Hand-over note: E1.S drive adapter card

I have just visited a reseller of used server parts. They sell bare E1.S solid-state drives to home-lab owners and small test benches, whose desktop computers have no socket for them. They want a plug-in card that carries one such drive in a PCIe slot. They expect to sell 20,000 a year. It is a cheap accessory, and price decides the sale.

**Drive**
- Bare SFF-TA-1006, 5.9 or 8 mm thick, 111.49 × 31.5 mm, up to 16 W, weighing about 50 g. Cased drives are not wanted.
- Its board is 1.57 mm thick, with parts up to 2.1 mm below it.
- It has four holes for M2, 13.3 mm either side of the centreline. Two are 4.3 mm from the tail; the others are 96.0 and 99.8 mm from it.
- The connector tongue (SFF-TA-1002 1C) sits 4.3 mm off centre, towards the 96.0 hole.
- I measured the holes and the offset by hand, so please confirm them.

**Computer**
- PCIe x4 or longer slot, four lanes at 16 GT/s, 25 W from the slot's 12 V.
- Standard full-height bracket, outer face 59.05 mm from the connector key.
- Board inside the low-profile outline, 167.65 × 68.9 mm, because they may offer a short bracket later.
- One slot wide: nothing over 14.47 mm above the board or 2.67 mm below it.

**Use**
- Indoors, in a closed case. The case fans move roughly 1.5 l/s along the slot. That air should warm by no more than 15 °C at the drive.
- Some cases are worse, so leave users a way to add cooling.
- Drives are changed about monthly for five years, with the computer off and ordinary hand tools. The drive must not work loose when the computer is moved.
- Under 45 g without the drive, to stay in a light postal class.

# The design

The drive already speaks PCIe, so the card needs no controller. It has to join four lanes, a clock, a few control lines and 12 V from the slot to the drive's connector, hold the drive, and let air past it. A signal repeater would cost money on every card, and the run is short, so I leave it out.

I measure x from the key towards the bracket, y from the finger edge (negative into the card) and z from the board's underside.

**Where a 111 mm drive can lie**

Standing off the board, the drive would be 111.49 mm high where 14.47 is allowed. Lying across the card, it would overrun the 68.9 mm outline. So it lies flat and lengthwise, with a right-angle socket. I put the socket near the bracket. The drive then slides out over the open back end, and the lanes stay short, about 64 mm in a straight line from the middle of the fingers.

I also consider sinking the drive into the plane of the board with a straddling socket. Its underside parts would then hang about 2.1 mm below the card, which still fits. But its four holes would be level with the card's own board, with nothing under them to screw into, and each would need a bridge. The flat layout needs only four short posts.

The board comes out at 133 × 66 mm. Its back end is 138.05 mm from the bracket's outer face.

**Height and air**

A catalogue 1C socket with its slot centre 3.05 mm above the board sets the drive's height. Half the drive's board is 0.785 mm, so the standoffs are 3.05 − 0.785 = 2.265 mm high. The slot is 1.8 mm high for a 1.57 mm tongue, which leaves 0.115 mm on each face. I therefore want the standoff tops within 0.1 mm of the tongue's underside, or tightening the screws will bend the drive.

The parts under the drive clear the board by only 2.265 − 2.1 = 0.165 mm. Over a solid board that face would get almost no air. One answer is an aluminium spreader let into the board. At 102.8 × 28.2 × 1.5 mm, less the corners that hold the standoffs, it weighs 11 g, which takes a 36 g card to 47 g, and its pads would have to suit every drive maker's parts. A window of the same outline costs only routing, so I cut the window.

Air carrying 16 W at a 15 °C rise needs 16 / (1.2 × 1005 × 15) = 0.0009 m³/s, or 0.9 l/s. The case moves about 1.5, though not all of it will pass the drive. For poor cases I add two pairs of plated holes at the back end as 12 V fan outlets. A 16 W drive leaves 9 W of the slot's 25.

The window is narrower than the drive, and a lug in each corner carries a standoff. At the lugs the opening narrows to 21 mm, leaving 1.2 mm of board between each standoff's hole and the window. The frame stays closed at the back by a strip 8.2 mm wide, which ties the two long sides together. Eight spare 3.4 mm plated holes flank the window.

**Stopping and holding the drive**

The socket's slot floor is the stop. It lies 8.19 mm behind the mouth, which puts the drive's tail over the window's back edge and its holes over the standoffs. The contacts stand 1.12 mm apart when free, so a 1.57 mm tongue spreads each row by 0.22 mm.

I take the push as 31 N at most, about 0.55 N for each of 56 contacts. If the two hold-down feet carried all of it, their solder would see 31 / (2 × 2 × 0.9) = 8.6 MPa. The soldered tails help, and the pegs only locate.

A snap latch would be quicker than screws, but it needs a moulding and must suit two drive thicknesses. Drives are changed monthly, so four M2×4 screws will do. They go 2.43 mm into the standoffs, about 2 mm of it full thread, at 0.15 N m.

The standoff must not turn with its screw. A post screwed on from below could, and one soldered only to the surface relies on a thin ring. I choose turned brass with a knurled spigot, 3.28 mm over the crests, pressed into a 3.2 mm plated hole and soldered from below. With 1.25 mm of the bore filled, the solder area is π × 3.2 × 1.25 = 12.6 mm². At 20 MPa and 1.6 mm radius that holds 0.4 N m. This is an estimate and needs a torque test.

**The bracket**

The standard fixes the bracket's length, width, flange and tip. A flat strip 0.86 mm thick would bow when the card is pulled out by it, so I fold a 90.4 mm ledge along one edge. The L section is roughly fifteen times stiffer against bowing than the strip. The ledge stops 0.55 mm short of the board's edge, and two tabs reach on under the board.

The sheet alone gives 0.86 / 0.5 = 1.7 turns of M3 thread. Extruded collars 1 mm deep raise that to 3.7. At 0.5 N m the screw pulls about 0.5 / (0.2 × 0.003) = 830 N, which over some 14 mm² of thread is 60 MPa, under the 0.58 × 140 = 81 MPa at which DC01 may yield in shear. Screw length is tight: M3×4 ends 2.43 mm below the board, while M3×5 would end at 3.43 and break the limit.

The lower screw sits at y = −9.4, but the board's edge beside the fingers is at −10.6. A foot at the bracket end brings the board down to −5.4 to hold that screw.

**Making it at 20,000 a year**

The board is four-layer FR4. Transmit pairs are to run on top and receive pairs at the bottom, each beside a plane. It is etched, plated and routed, with inside corners of 0.8 mm radius or more. The fingers get hard gold and a 20° bevel. The 12 V feed is to be 3 mm wide, and 2.4 beside one bracket tab. No copper is in the model yet. In the socket, six contacts at 1.1 A carry 6.6 A against the 2.1 A needed.

The bracket is DC01 steel from a progressive die, tumbled and nickel plated. This volume pays for the die, which also forms and taps the collars. That asks for one sheet thickness, a 0.7 mm bend radius and reliefs at the ledge's ends. The standoffs are free-cutting brass, finished in one chucking on an automatic lathe. The socket, screws and chip parts are bought.

**Order of assembly**

1. Place the chip parts and the socket, and reflow.
2. Press in the standoffs and solder them from below with an iron. They go in after reflow, so nothing tall obstructs the paste printing.
3. Bring the bracket up from below and drive its two screws from above.
4. Test, then pack with four loose drive screws.

**Check against the brief**

- Drive fit: 5.9 and 8 mm drives fit on paper. To be tested, because the hole positions and tongue offset were measured by hand. I haven't confirmed them; they must be held against the SFF-TA-1006 drawing. The socket's land pattern, pegs and slot depth must also be held against the supplier's drawing before boards are ordered.
- Outline: met, 138.05 × 66 mm measured from the bracket face, against 167.65 × 68.9.
- Height above: met, against 14.47 mm. Even an 8.01 mm drive with nothing below its board ends at 10.3 mm.
- Depth below: 2.43 mm nominal, on the bracket screws, against 2.67. To be tested on first parts: a board 0.13 mm thin leaves only 0.11 mm for the screw's length tolerance, which is usually ±0.24. At worst that misses the limit by 0.13 mm, so the screws must be bought at no more than 4.1 mm long.
- Bracket: met at 59.05 mm nominal. The screw holes allow 0.15 mm of play either way.
- Mass: met, about 36 g, or 37 with the drive screws, against 45. The board is 14 and the bracket 18.
- 25 W: met at the socket contacts; the copper's warming is to be tested.
- Four lanes at 16 GT/s: to be tested. The pairs must first be laid out for 85 ohms and their loss worked out.
- Air rise of 15 °C: to be tested in a case.
- Added cooling: power only, from two fan outlets, but they are bare holes and the user must solder the leads. Above an 8 mm drive just 14.47 − 10.3 = 4.2 mm is left, so a fan's place and fixing must be worked out.
- Monthly changes for five years: 60 matings, to be confirmed against the socket's rating. Ordinary tools suffice.
- Drive staying put: four screws hold it, each clamping with about 0.15 / (0.2 × 0.002) = 375 N against a weight of 0.5 N; the standoffs' torque is to be tested.
- Price: not costed. The parts and labour must be priced at 20,000 a year before release.

Without a fuse, a shorted drive would rely on the computer's own protection, which may pass enough current to set the card alight. So a 3 A chip fuse, 3.2 × 1.6 mm, sits in the 12 V feed near the fingers, ahead of the socket and the fan outlets. The slot's full 25 W draws 2.1 A, or 70% of its rating. That it opens safely on a short is to be tested before any card is sold.

Two points stay open. The 80,000 standoff joints a year are soldered by iron, which costs labour; if the price can't bear it, the joint must change. And the card moves no air itself, so a hot drive in a still case needs the added fan, which has no mount yet.

design.py (build123d, millimetres) builds the pieces and their assembly, and ends with product, the parts list, where each made piece names the folder of its shop programs. Its other words: bodies: what moves as one, the first standing still; joins: how the copies of a body hold; order: each copy with the way it comes from, and how far; show: about six seconds of the product at work; stands: false if it is held, hung or bolted down; mounted: what a wall, door or bench holds; beside: lies by the product; part_of: the larger machine; carries: the load of its use; yearly: how many are made in a year; spec: the ratings, loads, sizes and flows of such a product; tools: tool points with their payload.

FILE: design.py
"""E1.S drive to PCIe x4 adapter card. On the card, x runs from the key to the bracket,
y = 0 is the edge of the fingers and z = 0 is the board's underside."""
from math import cos, radians, tan

from build123d import *


# Edge connector: PCIe CEM x4
BOARD_T = 1.57
TONGUE_FRONT, TONGUE_BACK, TONGUE_CHAMFER = 12.15, -22.15, 0.5
KEY_W, KEY_DEPTH = 1.9, 8.4
BEVEL_ANGLE, BEVEL_DEPTH = 20, 1.2
BLOCK_BACK, BLOCK_FRONT, BLOCK_Y = 15.8, 23.8, -6.4  # tab that keeps the card out of a PCI slot

# Board
BOARD_FRONT, BOARD_BACK, BOARD_TOP = 54, -79, -66
BACK_EDGE_Y, FRONT_EDGE_Y = -11.8, -10.6
FOOT_BACK, FOOT_Y = 42.4, -5.4
ROUTER_R, CORNER_R = 0.8, 0.3
WINDOW_FRONT, WINDOW_BACK, WINDOW_W = 32, -70.8, 28.2
LUG_GAP, LUG_REACH, LUG_R = 21, 3, 1.2
SPARE_D, SPARE_SPAN, SPARE_X = 3.4, 40, (28, -11.2, -23.2, -62)
FAN_HOLE_D, FAN_PITCH, FAN_X, FAN_Y = 1, 2.5, -71.7, (-61.2, -18.6)
SCREW_X, SCREW_Y = 50, (-9.4, -50)
SCREW_HOLE_D = 3.3  # plated and grounded

# Fuse: 1206 chip in the 12 V feed, before it branches to the socket and the fan outlets
FUSE_X, FUSE_Y = 20, -14
FUSE_L, FUSE_W, FUSE_H, FUSE_END, FUSE_STEP = 3.2, 1.6, 0.6, 0.5, 0.05

# Drive: a bare SFF-TA-1006 E1.S, 5.9 or 8.01 thick, which ends over the window's back edge; cased ones do not fit
DRIVE_L, DRIVE_Y = 111.49, -42.5

# Socket: SFF-TA-1002 1C, right angle, with its origin under the middle of the mouth.
# Its land pattern is to be held against the supplier's drawing
SOCKET_X, SOCKET_Y = 32.5, -46.8
SOCKET_L, SOCKET_W, SOCKET_H, SOCKET_CHAMFER = 10.6, 22.4, 5.5, 0.3
SLOT_W, SLOT_H, SLOT_Z, SLOT_LEAD = 20, 1.8, 3.05, 0.4
SLOT_DEPTH = WINDOW_BACK + DRIVE_L - SOCKET_X  # its floor stops the drive over the standoffs
CORE_HOLE, CORE_HOLE_X, CORE_HOLE_SPAN, CORE_HOLE_DEPTH = 1, 9.2, 5.6, 0.6
PEG_D, PEG_HOLE_D, PEG_L, PEG_X, PEG_SPAN = 1, 1.1, 1, 7.1, 20
CONTACTS, CONTACT_PITCH, CONTACT_W, CONTACT_T = 28, 0.6, 0.25, 0.2
CONTACT_X, CONTACT_GAP, CONTACT_RISE, CONTACT_R = 3, 1.1, 0.8, 0.25
GROOVE_W, GROOVE_H, GROOVE_START, GROOVE_END = 0.35, 4, 1, 7.5
UPPER_LEG_X, UPPER_TAIL_X = 10.3, 11.8
LOWER_LEG_X, LOWER_TAIL_X = 7.9, 6.6
CLIP_X, CLIP_L, CLIP_T, CLIP_WINDOW_W = 3, 2, 0.3, 0.7
CLIP_FOOT, CLIP_SUNK = 0.9, 0.2

# Standoffs: level with the underside of the drive's board
POST_D, POST_H, POST_CHAMFER = 4, SLOT_Z - BOARD_T / 2, 0.15
POST_THREAD, POST_PITCH, POST_MOUTH_D = 2, 0.4, 2.4  # M2 for the drive's screws
KNURL_TEETH, KNURL_DEPTH = 18, 0.15
# The knurled spigot is pressed into a plated hole and stands out below, where it is soldered all round
POST_HOLE_D, SPIGOT_TIGHT, SPIGOT_L, SPIGOT_LEAD = 3.2, 0.08, 2.2, 0.3
SPIGOT_D, SPIGOT_TEETH, SPIGOT_KNURL = POST_HOLE_D + SPIGOT_TIGHT, 15, 0.2
POST_SPAN, POST_BACK_X, POST_LOW_X, POST_HIGH_X = 26.6, -66.5, 29, 25.2
POSTS = [(POST_LOW_X, DRIVE_Y + POST_SPAN / 2), (POST_BACK_X, DRIVE_Y + POST_SPAN / 2),
         (POST_BACK_X, DRIVE_Y - POST_SPAN / 2), (POST_HIGH_X, DRIVE_Y - POST_SPAN / 2)]

BRACKET_X, SHEET, BEND_R, EDGE_R = 59.05, 0.86, 0.7, 0.4
BRACKET_L, BRACKET_W, FLANGE_Y, PLATE_LOW = 120.02, 18.42, -104.86, -1.27
TIP_L, TIP_INSET, TIP_R = 7.27, 4.11, 1
TIP_BEND_L, TIP_ANGLE = 5.07, 5
PILOT_D, PILOT_Y = 4, 2.8
FLANGE_L, FLANGE_W, FLANGE_DROP, FLANGE_R = 11.43, 19.05, 2.54, 1.2
HIGH_STEP_Y, LOW_STEP_Y = -94.3, -100.5
NOTCH_W, NOTCH_X = 4.42, 5.08
KEYWAY_W, KEYWAY_X, KEYWAY_Z = 3.05, 7.24, 4.7
LEDGE_W, LEDGE_END, RELIEF_W, RELIEF_Z = 4.5, -95.8, 1, 1.2
TAB_W, TAB_L, TAB_R, COLLAR_H = 8, 12.8, 1.2, 1

SCREW_D, SCREW_PITCH, HEAD_D, HEAD_H = 3, 0.5, 5.5, 2
SCREW_L, SCREW_POINT = 4, 0.25
CROSS = (3.3, 0.7, 1.7)  # length, width, depth

# Drive screw: ISO 7045 M2x4, tightened to 0.15 N m; four come loose with the card and lie beside it
DRIVE_SCREW_L, DRIVE_HEAD_D, DRIVE_HEAD_H, DRIVE_CROSS = 4, 4, 1.6, (2.2, 0.5, 1.2)
LOOSE_X, LOOSE_PITCH, LOOSE_TILT = 72.6, 10, 14

PLATE_HIGH = PLATE_LOW + BRACKET_W
FLANGE_HIGH = PLATE_HIGH - FLANGE_DROP
FLANGE_LOW = FLANGE_HIGH - FLANGE_W
TIP_Y = FLANGE_Y + BRACKET_L
LEDGE_START = SCREW_Y[0] + TAB_W / 2
PILOT_Z = PLATE_LOW + BRACKET_W / 2
SPARE_HOLES = [(x, DRIVE_Y + side * SPARE_SPAN / 2) for x in SPARE_X for side in (1, -1)]
FAN_HOLES = [(FAN_X, y + side * FAN_PITCH / 2) for y in FAN_Y for side in (1, -1)]
SCREWS = [(SCREW_X, y) for y in SCREW_Y]
PEGS = [(PEG_X, side * PEG_SPAN / 2) for side in (1, -1)]
CLIPS = [Location((CLIP_X, side * SLOT_W / 2, 0), (0, 0, turn)) for side, turn in ((1, 0), (-1, 180))]
CONTACT_Y = [(n - (CONTACTS - 1) / 2) * CONTACT_PITCH for n in range(CONTACTS)]

# Edges of the bracket as corners (y, z, radius), from the tip to the flange
HIGH_EDGE = [(TIP_Y, PLATE_HIGH - TIP_INSET, TIP_R), (TIP_Y - TIP_L, PLATE_HIGH - TIP_INSET, EDGE_R),
             (TIP_Y - TIP_L - TIP_INSET, PLATE_HIGH, EDGE_R), (HIGH_STEP_Y, PLATE_HIGH, EDGE_R),
             (HIGH_STEP_Y - FLANGE_DROP, FLANGE_HIGH, EDGE_R)]
LOW_EDGE = [(TIP_Y, PLATE_LOW + TIP_INSET, TIP_R), (TIP_Y - TIP_L, PLATE_LOW + TIP_INSET, EDGE_R),
            (TIP_Y - TIP_L - TIP_INSET, PLATE_LOW, EDGE_R), (LEDGE_START + RELIEF_W, PLATE_LOW, EDGE_R),
            (LEDGE_START + RELIEF_W, RELIEF_Z, EDGE_R), (LEDGE_START, RELIEF_Z, EDGE_R)]
LOW_EDGE_END = [(LEDGE_END, RELIEF_Z, EDGE_R), (LEDGE_END - RELIEF_W, RELIEF_Z, EDGE_R), (LOW_STEP_Y, FLANGE_LOW, EDGE_R)]
# Free edge of the ledge and its two tabs as corners (x, y, radius)
LEDGE_EDGE = [(-TAB_L, LEDGE_START, TAB_R), (-TAB_L, LEDGE_START - TAB_W, TAB_R),
              (-LEDGE_W, LEDGE_START - TAB_W, EDGE_R), (-LEDGE_W, SCREW_Y[1] + TAB_W / 2, EDGE_R),
              (-TAB_L, SCREW_Y[1] + TAB_W / 2, TAB_R), (-TAB_L, SCREW_Y[1] - TAB_W / 2, TAB_R),
              (-LEDGE_W, SCREW_Y[1] - TAB_W / 2, EDGE_R), (-LEDGE_W, LEDGE_END, TAB_R)]
ON_BASE = (Align.CENTER, Align.CENTER, Align.MIN)
HANGING = (Align.CENTER, Align.CENTER, Align.MAX)


def rounded(corners):
    """A polygon from corners (u, v, radius)."""
    with BuildSketch() as shape:
        Polygon(*[(u, v) for u, v, _ in corners], align=None)
        for u, v, radius in corners:
            if radius:
                fillet(shape.vertices().sort_by_distance((u, v, 0))[0], radius)
    return shape.sketch


def window_corners():
    """The window under the drive, with a lug for a standoff in each corner."""
    corners = []
    for side, post_x in ((1, POST_LOW_X), (-1, POST_HIGH_X)):
        edge, lug = DRIVE_Y + side * WINDOW_W / 2, DRIVE_Y + side * LUG_GAP / 2
        front, back = post_x - LUG_REACH, POST_BACK_X + LUG_REACH
        corners += [(WINDOW_FRONT, lug, ROUTER_R), (front, lug, LUG_R), (front, edge, ROUTER_R),
                    (back, edge, ROUTER_R), (back, lug, LUG_R), (WINDOW_BACK, lug, ROUTER_R)][::side]
    return corners


def board_outline():
    gap = BLOCK_BACK - TONGUE_FRONT
    with BuildSketch() as outline:
        add(rounded([
            (BOARD_BACK, BOARD_TOP, CORNER_R), (BOARD_FRONT, BOARD_TOP, CORNER_R),
            (BOARD_FRONT, FOOT_Y, CORNER_R), (FOOT_BACK, FOOT_Y, CORNER_R), (FOOT_BACK, FRONT_EDGE_Y, ROUTER_R),
            (BLOCK_FRONT, FRONT_EDGE_Y, ROUTER_R), (BLOCK_FRONT, BLOCK_Y, CORNER_R), (TONGUE_FRONT, BLOCK_Y, 0),
            (TONGUE_FRONT, 0, 0), (TONGUE_BACK, 0, 0), (TONGUE_BACK, BACK_EDGE_Y, ROUTER_R),
            (BOARD_BACK, BACK_EDGE_Y, CORNER_R)]))
        with Locations((TONGUE_FRONT + gap / 2, 0)):
            SlotOverall(-2 * FRONT_EDGE_Y, gap, rotation=90, mode=Mode.SUBTRACT)
        SlotOverall(2 * KEY_DEPTH, KEY_W, rotation=90, mode=Mode.SUBTRACT)
        chamfer(outline.vertices().group_by(Axis.Y)[-1], TONGUE_CHAMFER)
        add(rounded(window_corners()), mode=Mode.SUBTRACT)
    return outline.sketch


def make_board():
    bevel = BEVEL_DEPTH * tan(radians(BEVEL_ANGLE))
    with BuildPart() as board:
        with BuildSketch():
            add(board_outline())
        extrude(amount=BOARD_T)
        with BuildSketch(Plane.YZ):
            Polygon((0, 0), (0, bevel), (-BEVEL_DEPTH, 0), align=None)
            Polygon((0, BOARD_T - bevel), (0, BOARD_T), (-BEVEL_DEPTH, BOARD_T), align=None)
        extrude(amount=TONGUE_BACK, both=True, mode=Mode.SUBTRACT)
        peg_holes = [(SOCKET_X + x, SOCKET_Y + y) for x, y in PEGS]
        for places, d in ((SPARE_HOLES, SPARE_D), (POSTS, POST_HOLE_D), (FAN_HOLES, FAN_HOLE_D),
                          (SCREWS, SCREW_HOLE_D), (peg_holes, PEG_HOLE_D)):
            with Locations(*places):
                Hole(d / 2)
    return board.part


def make_fuse():
    """Stands on its two tinned ends."""
    with BuildPart() as fuse:
        Box(FUSE_L, FUSE_W, FUSE_H, align=ON_BASE)
        with Locations((0, 0, 0), (0, 0, FUSE_H)):
            Box(FUSE_L - 2 * FUSE_END, FUSE_W, 2 * FUSE_STEP, mode=Mode.SUBTRACT)
    return fuse.part


def make_bracket():
    mid, root = SHEET / 2, SHEET + BEND_R
    with BuildPart() as bracket:
        # plate, with the flange and the tip bent outward
        with BuildSketch(Plane.XY.offset(FLANGE_LOW)):
            with BuildLine():
                FilletPolyline((FLANGE_L, FLANGE_Y - mid), (-mid, FLANGE_Y - mid), (-mid, TIP_Y - TIP_BEND_L),
                               (TIP_BEND_L * tan(radians(TIP_ANGLE)) - mid, TIP_Y), radius=BEND_R + mid)
            trace(line_width=SHEET)
        extrude(amount=PLATE_HIGH - FLANGE_LOW)
        with BuildSketch(Plane.YZ):
            add(rounded(LOW_EDGE + [(LEDGE_START, BEND_R, 0), (LEDGE_END, BEND_R, 0)] + LOW_EDGE_END
                        + [(FLANGE_Y - SHEET, FLANGE_LOW, 0), (FLANGE_Y - SHEET, FLANGE_HIGH, 0)] + HIGH_EDGE[::-1]))
            with Locations((PILOT_Y, PILOT_Z)):
                Circle(PILOT_D / 2, mode=Mode.SUBTRACT)
        extrude(amount=2 * FLANGE_L, both=True, mode=Mode.INTERSECT)
        fillet(bracket.edges().filter_by(Axis.Y).group_by(Axis.X)[-1], FLANGE_R)
        # notch for the chassis screw, and the keyway in the flange's end
        with BuildSketch(Plane.XZ.offset(-FLANGE_Y)):
            with Locations((NOTCH_X, FLANGE_LOW)):
                SlotCenterToCenter(2 * (PLATE_LOW - FLANGE_LOW), NOTCH_W, rotation=90)
            with Locations((FLANGE_L, KEYWAY_Z)):
                RectangleRounded(2 * (FLANGE_L - KEYWAY_X), KEYWAY_W, EDGE_R)
        extrude(amount=SHEET, mode=Mode.SUBTRACT)
        # ledge, bent inward, with two tabs under the board
        with BuildSketch(Plane.XY.offset(BEND_R)):
            with Locations((-mid, (LEDGE_START + LEDGE_END) / 2)):
                Rectangle(SHEET, LEDGE_START - LEDGE_END)
        revolve(axis=Axis((-root, 0, BEND_R), (0, 1, 0)), revolution_arc=90)
        with BuildSketch():
            add(rounded([(-root, LEDGE_START, 0), *LEDGE_EDGE, (-root, LEDGE_END, 0)]))
        extrude(amount=-SHEET)
        # extruded collars, tapped M3
        with Locations(*[(x - BRACKET_X, y, -SHEET) for x, y in SCREWS]):
            Cylinder((SCREW_D + SHEET) / 2, COLLAR_H, align=HANGING)
            Hole(SCREW_D / 2)
    return bracket.part


def make_standoff():
    with BuildPart() as standoff:
        Cylinder(POST_D / 2, POST_H, align=ON_BASE)
        chamfer(standoff.edges().group_by(Axis.Z)[-1], POST_CHAMFER)
        with BuildSketch():
            with PolarLocations(POST_D / 2, KNURL_TEETH):
                RegularPolygon(KNURL_DEPTH, 4)
        extrude(amount=POST_H, mode=Mode.SUBTRACT)
        # spigot, with a sharp knurl and a lead-in
        with BuildSketch():
            Polygon(*[Vector(SPIGOT_D / 2 - n % 2 * SPIGOT_KNURL, 0).rotate(Axis.Z, 180 * n / SPIGOT_TEETH)
                      for n in range(2 * SPIGOT_TEETH)], align=None)
        extrude(amount=-SPIGOT_L)
        with BuildSketch(Plane.XZ):
            with Locations((SPIGOT_D / 2, -SPIGOT_L)):
                Polygon((-SPIGOT_LEAD, 0), (SPIGOT_LEAD, 0), (SPIGOT_LEAD, 2 * SPIGOT_LEAD), align=None)
        revolve(axis=Axis.Z, mode=Mode.SUBTRACT)
        with Locations((0, 0, POST_H)):
            CounterSinkHole(POST_THREAD / 2, POST_MOUTH_D / 2, counter_sink_angle=90)
    return standoff.part


def pan_screw(d, length, head_d, head_h, cross_l, cross_w, cross_depth):
    with BuildPart() as screw:
        Cylinder(head_d / 2, head_h, align=ON_BASE)
        fillet(screw.edges().group_by(Axis.Z)[-1], head_h / 2)
        Cylinder(d / 2, length, align=HANGING)
        chamfer(screw.edges().group_by(Axis.Z)[0], SCREW_POINT)
        with BuildSketch(Plane.XZ, Plane.YZ):
            with Locations((0, head_h)):
                Trapezoid(cross_l, cross_depth, 55, rotation=180, align=(Align.CENTER, Align.MIN))
        extrude(amount=cross_w / 2, both=True, mode=Mode.SUBTRACT)
    return screw.part


def make_screw():
    return pan_screw(SCREW_D, SCREW_L, HEAD_D, HEAD_H, *CROSS)


def make_drive_screw():
    return pan_screw(POST_THREAD, DRIVE_SCREW_L, DRIVE_HEAD_D, DRIVE_HEAD_H, *DRIVE_CROSS)


def contact(side, leg_x, tail_x):
    """Solder tail, leg and spring arm, drawn free; side is 1 above the slot and -1 below it."""
    nose = SLOT_Z + side * (CONTACT_GAP + CONTACT_T) / 2
    arm = nose + side * CONTACT_RISE
    with BuildPart() as strip:
        with BuildSketch(Plane.XZ):
            with BuildLine():
                FilletPolyline((tail_x, CONTACT_T / 2), (leg_x, CONTACT_T / 2), (leg_x, arm), (GROOVE_END, arm),
                               (CONTACT_X, nose), (CONTACT_X / 2, arm), radius=CONTACT_R)
            trace(line_width=CONTACT_T)
        extrude(amount=CONTACT_W / 2, both=True)
    return strip.part


def make_upper_contact():
    return contact(1, UPPER_LEG_X, UPPER_TAIL_X)


def make_lower_contact():
    return contact(-1, LOWER_LEG_X, LOWER_TAIL_X)


def make_hold_down():
    """Lines one end of the slot, and is soldered to the board by its foot."""
    with BuildPart() as clip:
        Box(CLIP_L, CLIP_T, SOCKET_H - CLIP_SUNK, align=(Align.CENTER, Align.MIN, Align.MIN))
        Box(CLIP_L, CLIP_FOOT, CLIP_T, align=(Align.CENTER, Align.MIN, Align.MIN))
    return clip.part


def make_socket_housing():
    from_mouth = (Align.MIN, Align.CENTER, Align.CENTER)
    with BuildPart() as housing:
        Box(SOCKET_L, SOCKET_W, SOCKET_H, align=(Align.MIN, Align.CENTER, Align.MIN))
        chamfer(housing.edges().filter_by(Axis.Z), SOCKET_CHAMFER)
        with Locations((0, 0, SLOT_Z)):
            Box(SLOT_DEPTH, SLOT_W, SLOT_H, align=from_mouth, mode=Mode.SUBTRACT)
        chamfer(housing.faces().sort_by(Axis.X)[0].inner_wires()[0].edges(), SLOT_LEAD)
        with Locations(*[(GROOVE_START, y, SLOT_Z) for y in CONTACT_Y]):
            Box(GROOVE_END - GROOVE_START, GROOVE_W, GROOVE_H, align=from_mouth, mode=Mode.SUBTRACT)
        with Locations(*[(0, y, 0) for y in CONTACT_Y]):
            add([make_upper_contact(), make_lower_contact()], mode=Mode.SUBTRACT)
        with Locations(*CLIPS):
            add(make_hold_down(), mode=Mode.SUBTRACT)
            with Locations((0, 0, SOCKET_H)):
                Box(CLIP_L, CLIP_WINDOW_W, CORE_HOLE_DEPTH, align=(Align.CENTER, Align.MIN, Align.MAX), mode=Mode.SUBTRACT)
        with Locations(*[(CORE_HOLE_X, side * CORE_HOLE_SPAN / 2, SOCKET_H) for side in (1, -1)]):
            Box(CORE_HOLE, CORE_HOLE, CORE_HOLE_DEPTH, align=HANGING, mode=Mode.SUBTRACT)
        with Locations(*PEGS):
            Cylinder(PEG_D / 2, PEG_L, align=HANGING)
    return housing.part


if __name__ == "__main__":
    card = Location((0, 0, -FLANGE_LOW))
    socket = card * Location((SOCKET_X, SOCKET_Y, BOARD_T))
    loose = Location((LOOSE_X, DRIVE_Y, DRIVE_HEAD_D / 2 * cos(radians(LOOSE_TILT))), (90 - LOOSE_TILT, 0, 0))
    standoff, screw, drive_screw, hold_down = make_standoff(), make_screw(), make_drive_screw(), make_hold_down()
    upper_contact, lower_contact = make_upper_contact(), make_lower_contact()
    assembly = Compound(children=[
        card * make_board(),  # Board-1
        card * Location((BRACKET_X, 0, 0)) * make_bracket(),  # Bracket-1
        *[card * Location((x, y, BOARD_T)) * screw for x, y in SCREWS],  # Screw
        *[card * Location((x, y, BOARD_T)) * standoff for x, y in POSTS],  # Standoff
        card * Location((FUSE_X, FUSE_Y, BOARD_T)) * make_fuse(),  # Fuse-1
        socket * make_socket_housing(),  # Socket housing-1
        *[socket * Location((0, y, 0)) * upper_contact for y in CONTACT_Y],  # Upper contact
        *[socket * Location((0, y, 0)) * lower_contact for y in CONTACT_Y],  # Lower contact
        *[socket * place * hold_down for place in CLIPS],  # Hold-down
        *[Location((0, -n * LOOSE_PITCH, 0)) * loose * drive_screw for n in range(len(POSTS))],  # Drive screw
    ])


def copies(name, count):
    return [f"{name}-{n + 1}" for n in range(count)]


SOCKET = "SFF-TA-1002 1C right-angle card-edge socket, 56 contacts, 0.6 pitch, 1.1 A a contact"
SOCKET_METAL = copies("Upper contact", CONTACTS) + copies("Lower contact", CONTACTS) + copies("Hold-down", 2)
STANDOFFS, DRIVE_SCREWS = copies("Standoff", len(POSTS)), copies("Drive screw", len(POSTS))

product = {
    "name": "E1.S drive to PCIe x4 adapter card",
    "yearly": 20000,
    "pieces": {
        "Board": {"folder": "board", "material": "FR4", "finish": "black plastic"},  # black solder mask
        "Bracket": {"folder": "bracket", "material": "steel DC01", "finish": "nickel"},
        "Standoff": {"folder": "standoff", "material": "brass C360", "finish": "brass"},
        "Screw": {"bought": "JIS B 1111 pan head screw M3x4, cross recess", "material": "steel", "finish": "nickel",
                  "threads": [{"male": True, "d": SCREW_D, "pitch": SCREW_PITCH, "from": [0, 0, 0], "to": [0, 0, -SCREW_L]}]},
        "Drive screw": {"bought": "ISO7045 M2x4", "material": "steel", "finish": "nickel"},
        "Socket housing": {"bought": SOCKET, "material": "LCP", "finish": "#35343c plastic", "grams": 1.6},
        # the contacts have gold tips and tinned tails
        "Upper contact": {"bought": SOCKET, "material": "phosphor bronze", "finish": "gold"},
        "Lower contact": {"bought": SOCKET, "material": "phosphor bronze", "finish": "gold"},
        "Hold-down": {"bought": SOCKET, "material": "steel", "finish": "tin"},
        "Fuse": {"bought": "1206 chip fuse, 3 A, 32 V", "material": "FR4", "finish": "#d9d5c8 plastic"},
    },
    "bodies": {"card": ["Board-1"]},
    # the socket and the fuse are reflowed; the standoffs go in after that, and are soldered with an iron and cored wire
    "joins": [[copy, "Board-1", "press"] for copy in STANDOFFS] + [
        [copy, "Board-1", "solder"] for copy in STANDOFFS + SOCKET_METAL + ["Fuse-1"]],
    "order": [
        {"put": ["Board-1"]},
        {"put": ["Socket housing-1", *SOCKET_METAL, "Fuse-1"], "from": [0, 0, 1], "travel": 10},
        {"put": STANDOFFS, "from": [0, 0, 1], "travel": 10},
        {"put": ["Bracket-1"], "from": [0, 0, -1], "travel": 25},
        {"put": copies("Screw", len(SCREWS)), "from": [0, 0, 1], "travel": 20},
        {"put": DRIVE_SCREWS, "from": [0, 0, 1], "travel": 25},
    ],
    "show": [{"light": False, "seconds": 1.5}, {"light": True, "seconds": 4.5}],
    "carries": [{"on": STANDOFFS, "newtons": 0.5}],  # the drive's weight
    "stands": False,
    "mounted": ["Bracket-1"],  # the host's slot holds the board as well
    "beside": DRIVE_SCREWS,
    "part_of": "computer",
    "spec": {
        "mates": [["Board-1", "PCIe card"], ["Bracket-1", "PCIe bracket"],
                  ["Socket housing-1", "SFF-TA-1002 1C"], ["Standoff-1", "M2"]],
        "swap": {"pull": [0, -1, 0], "grip": "Bracket-1", "tools": True},
        "volts": 12,
        "watts": 25,  # the slot's limit, which the 12 V path carries; a bare drive takes 12 to 16, the card itself 0.1
        "grams": 35,
        # the drive is pushed home on the bench, with the board held in the hand and not by the bracket
        "loads": [{"on": "Socket housing-1", "newtons": 31, "way": [1, 0, 0]}],
    },
}
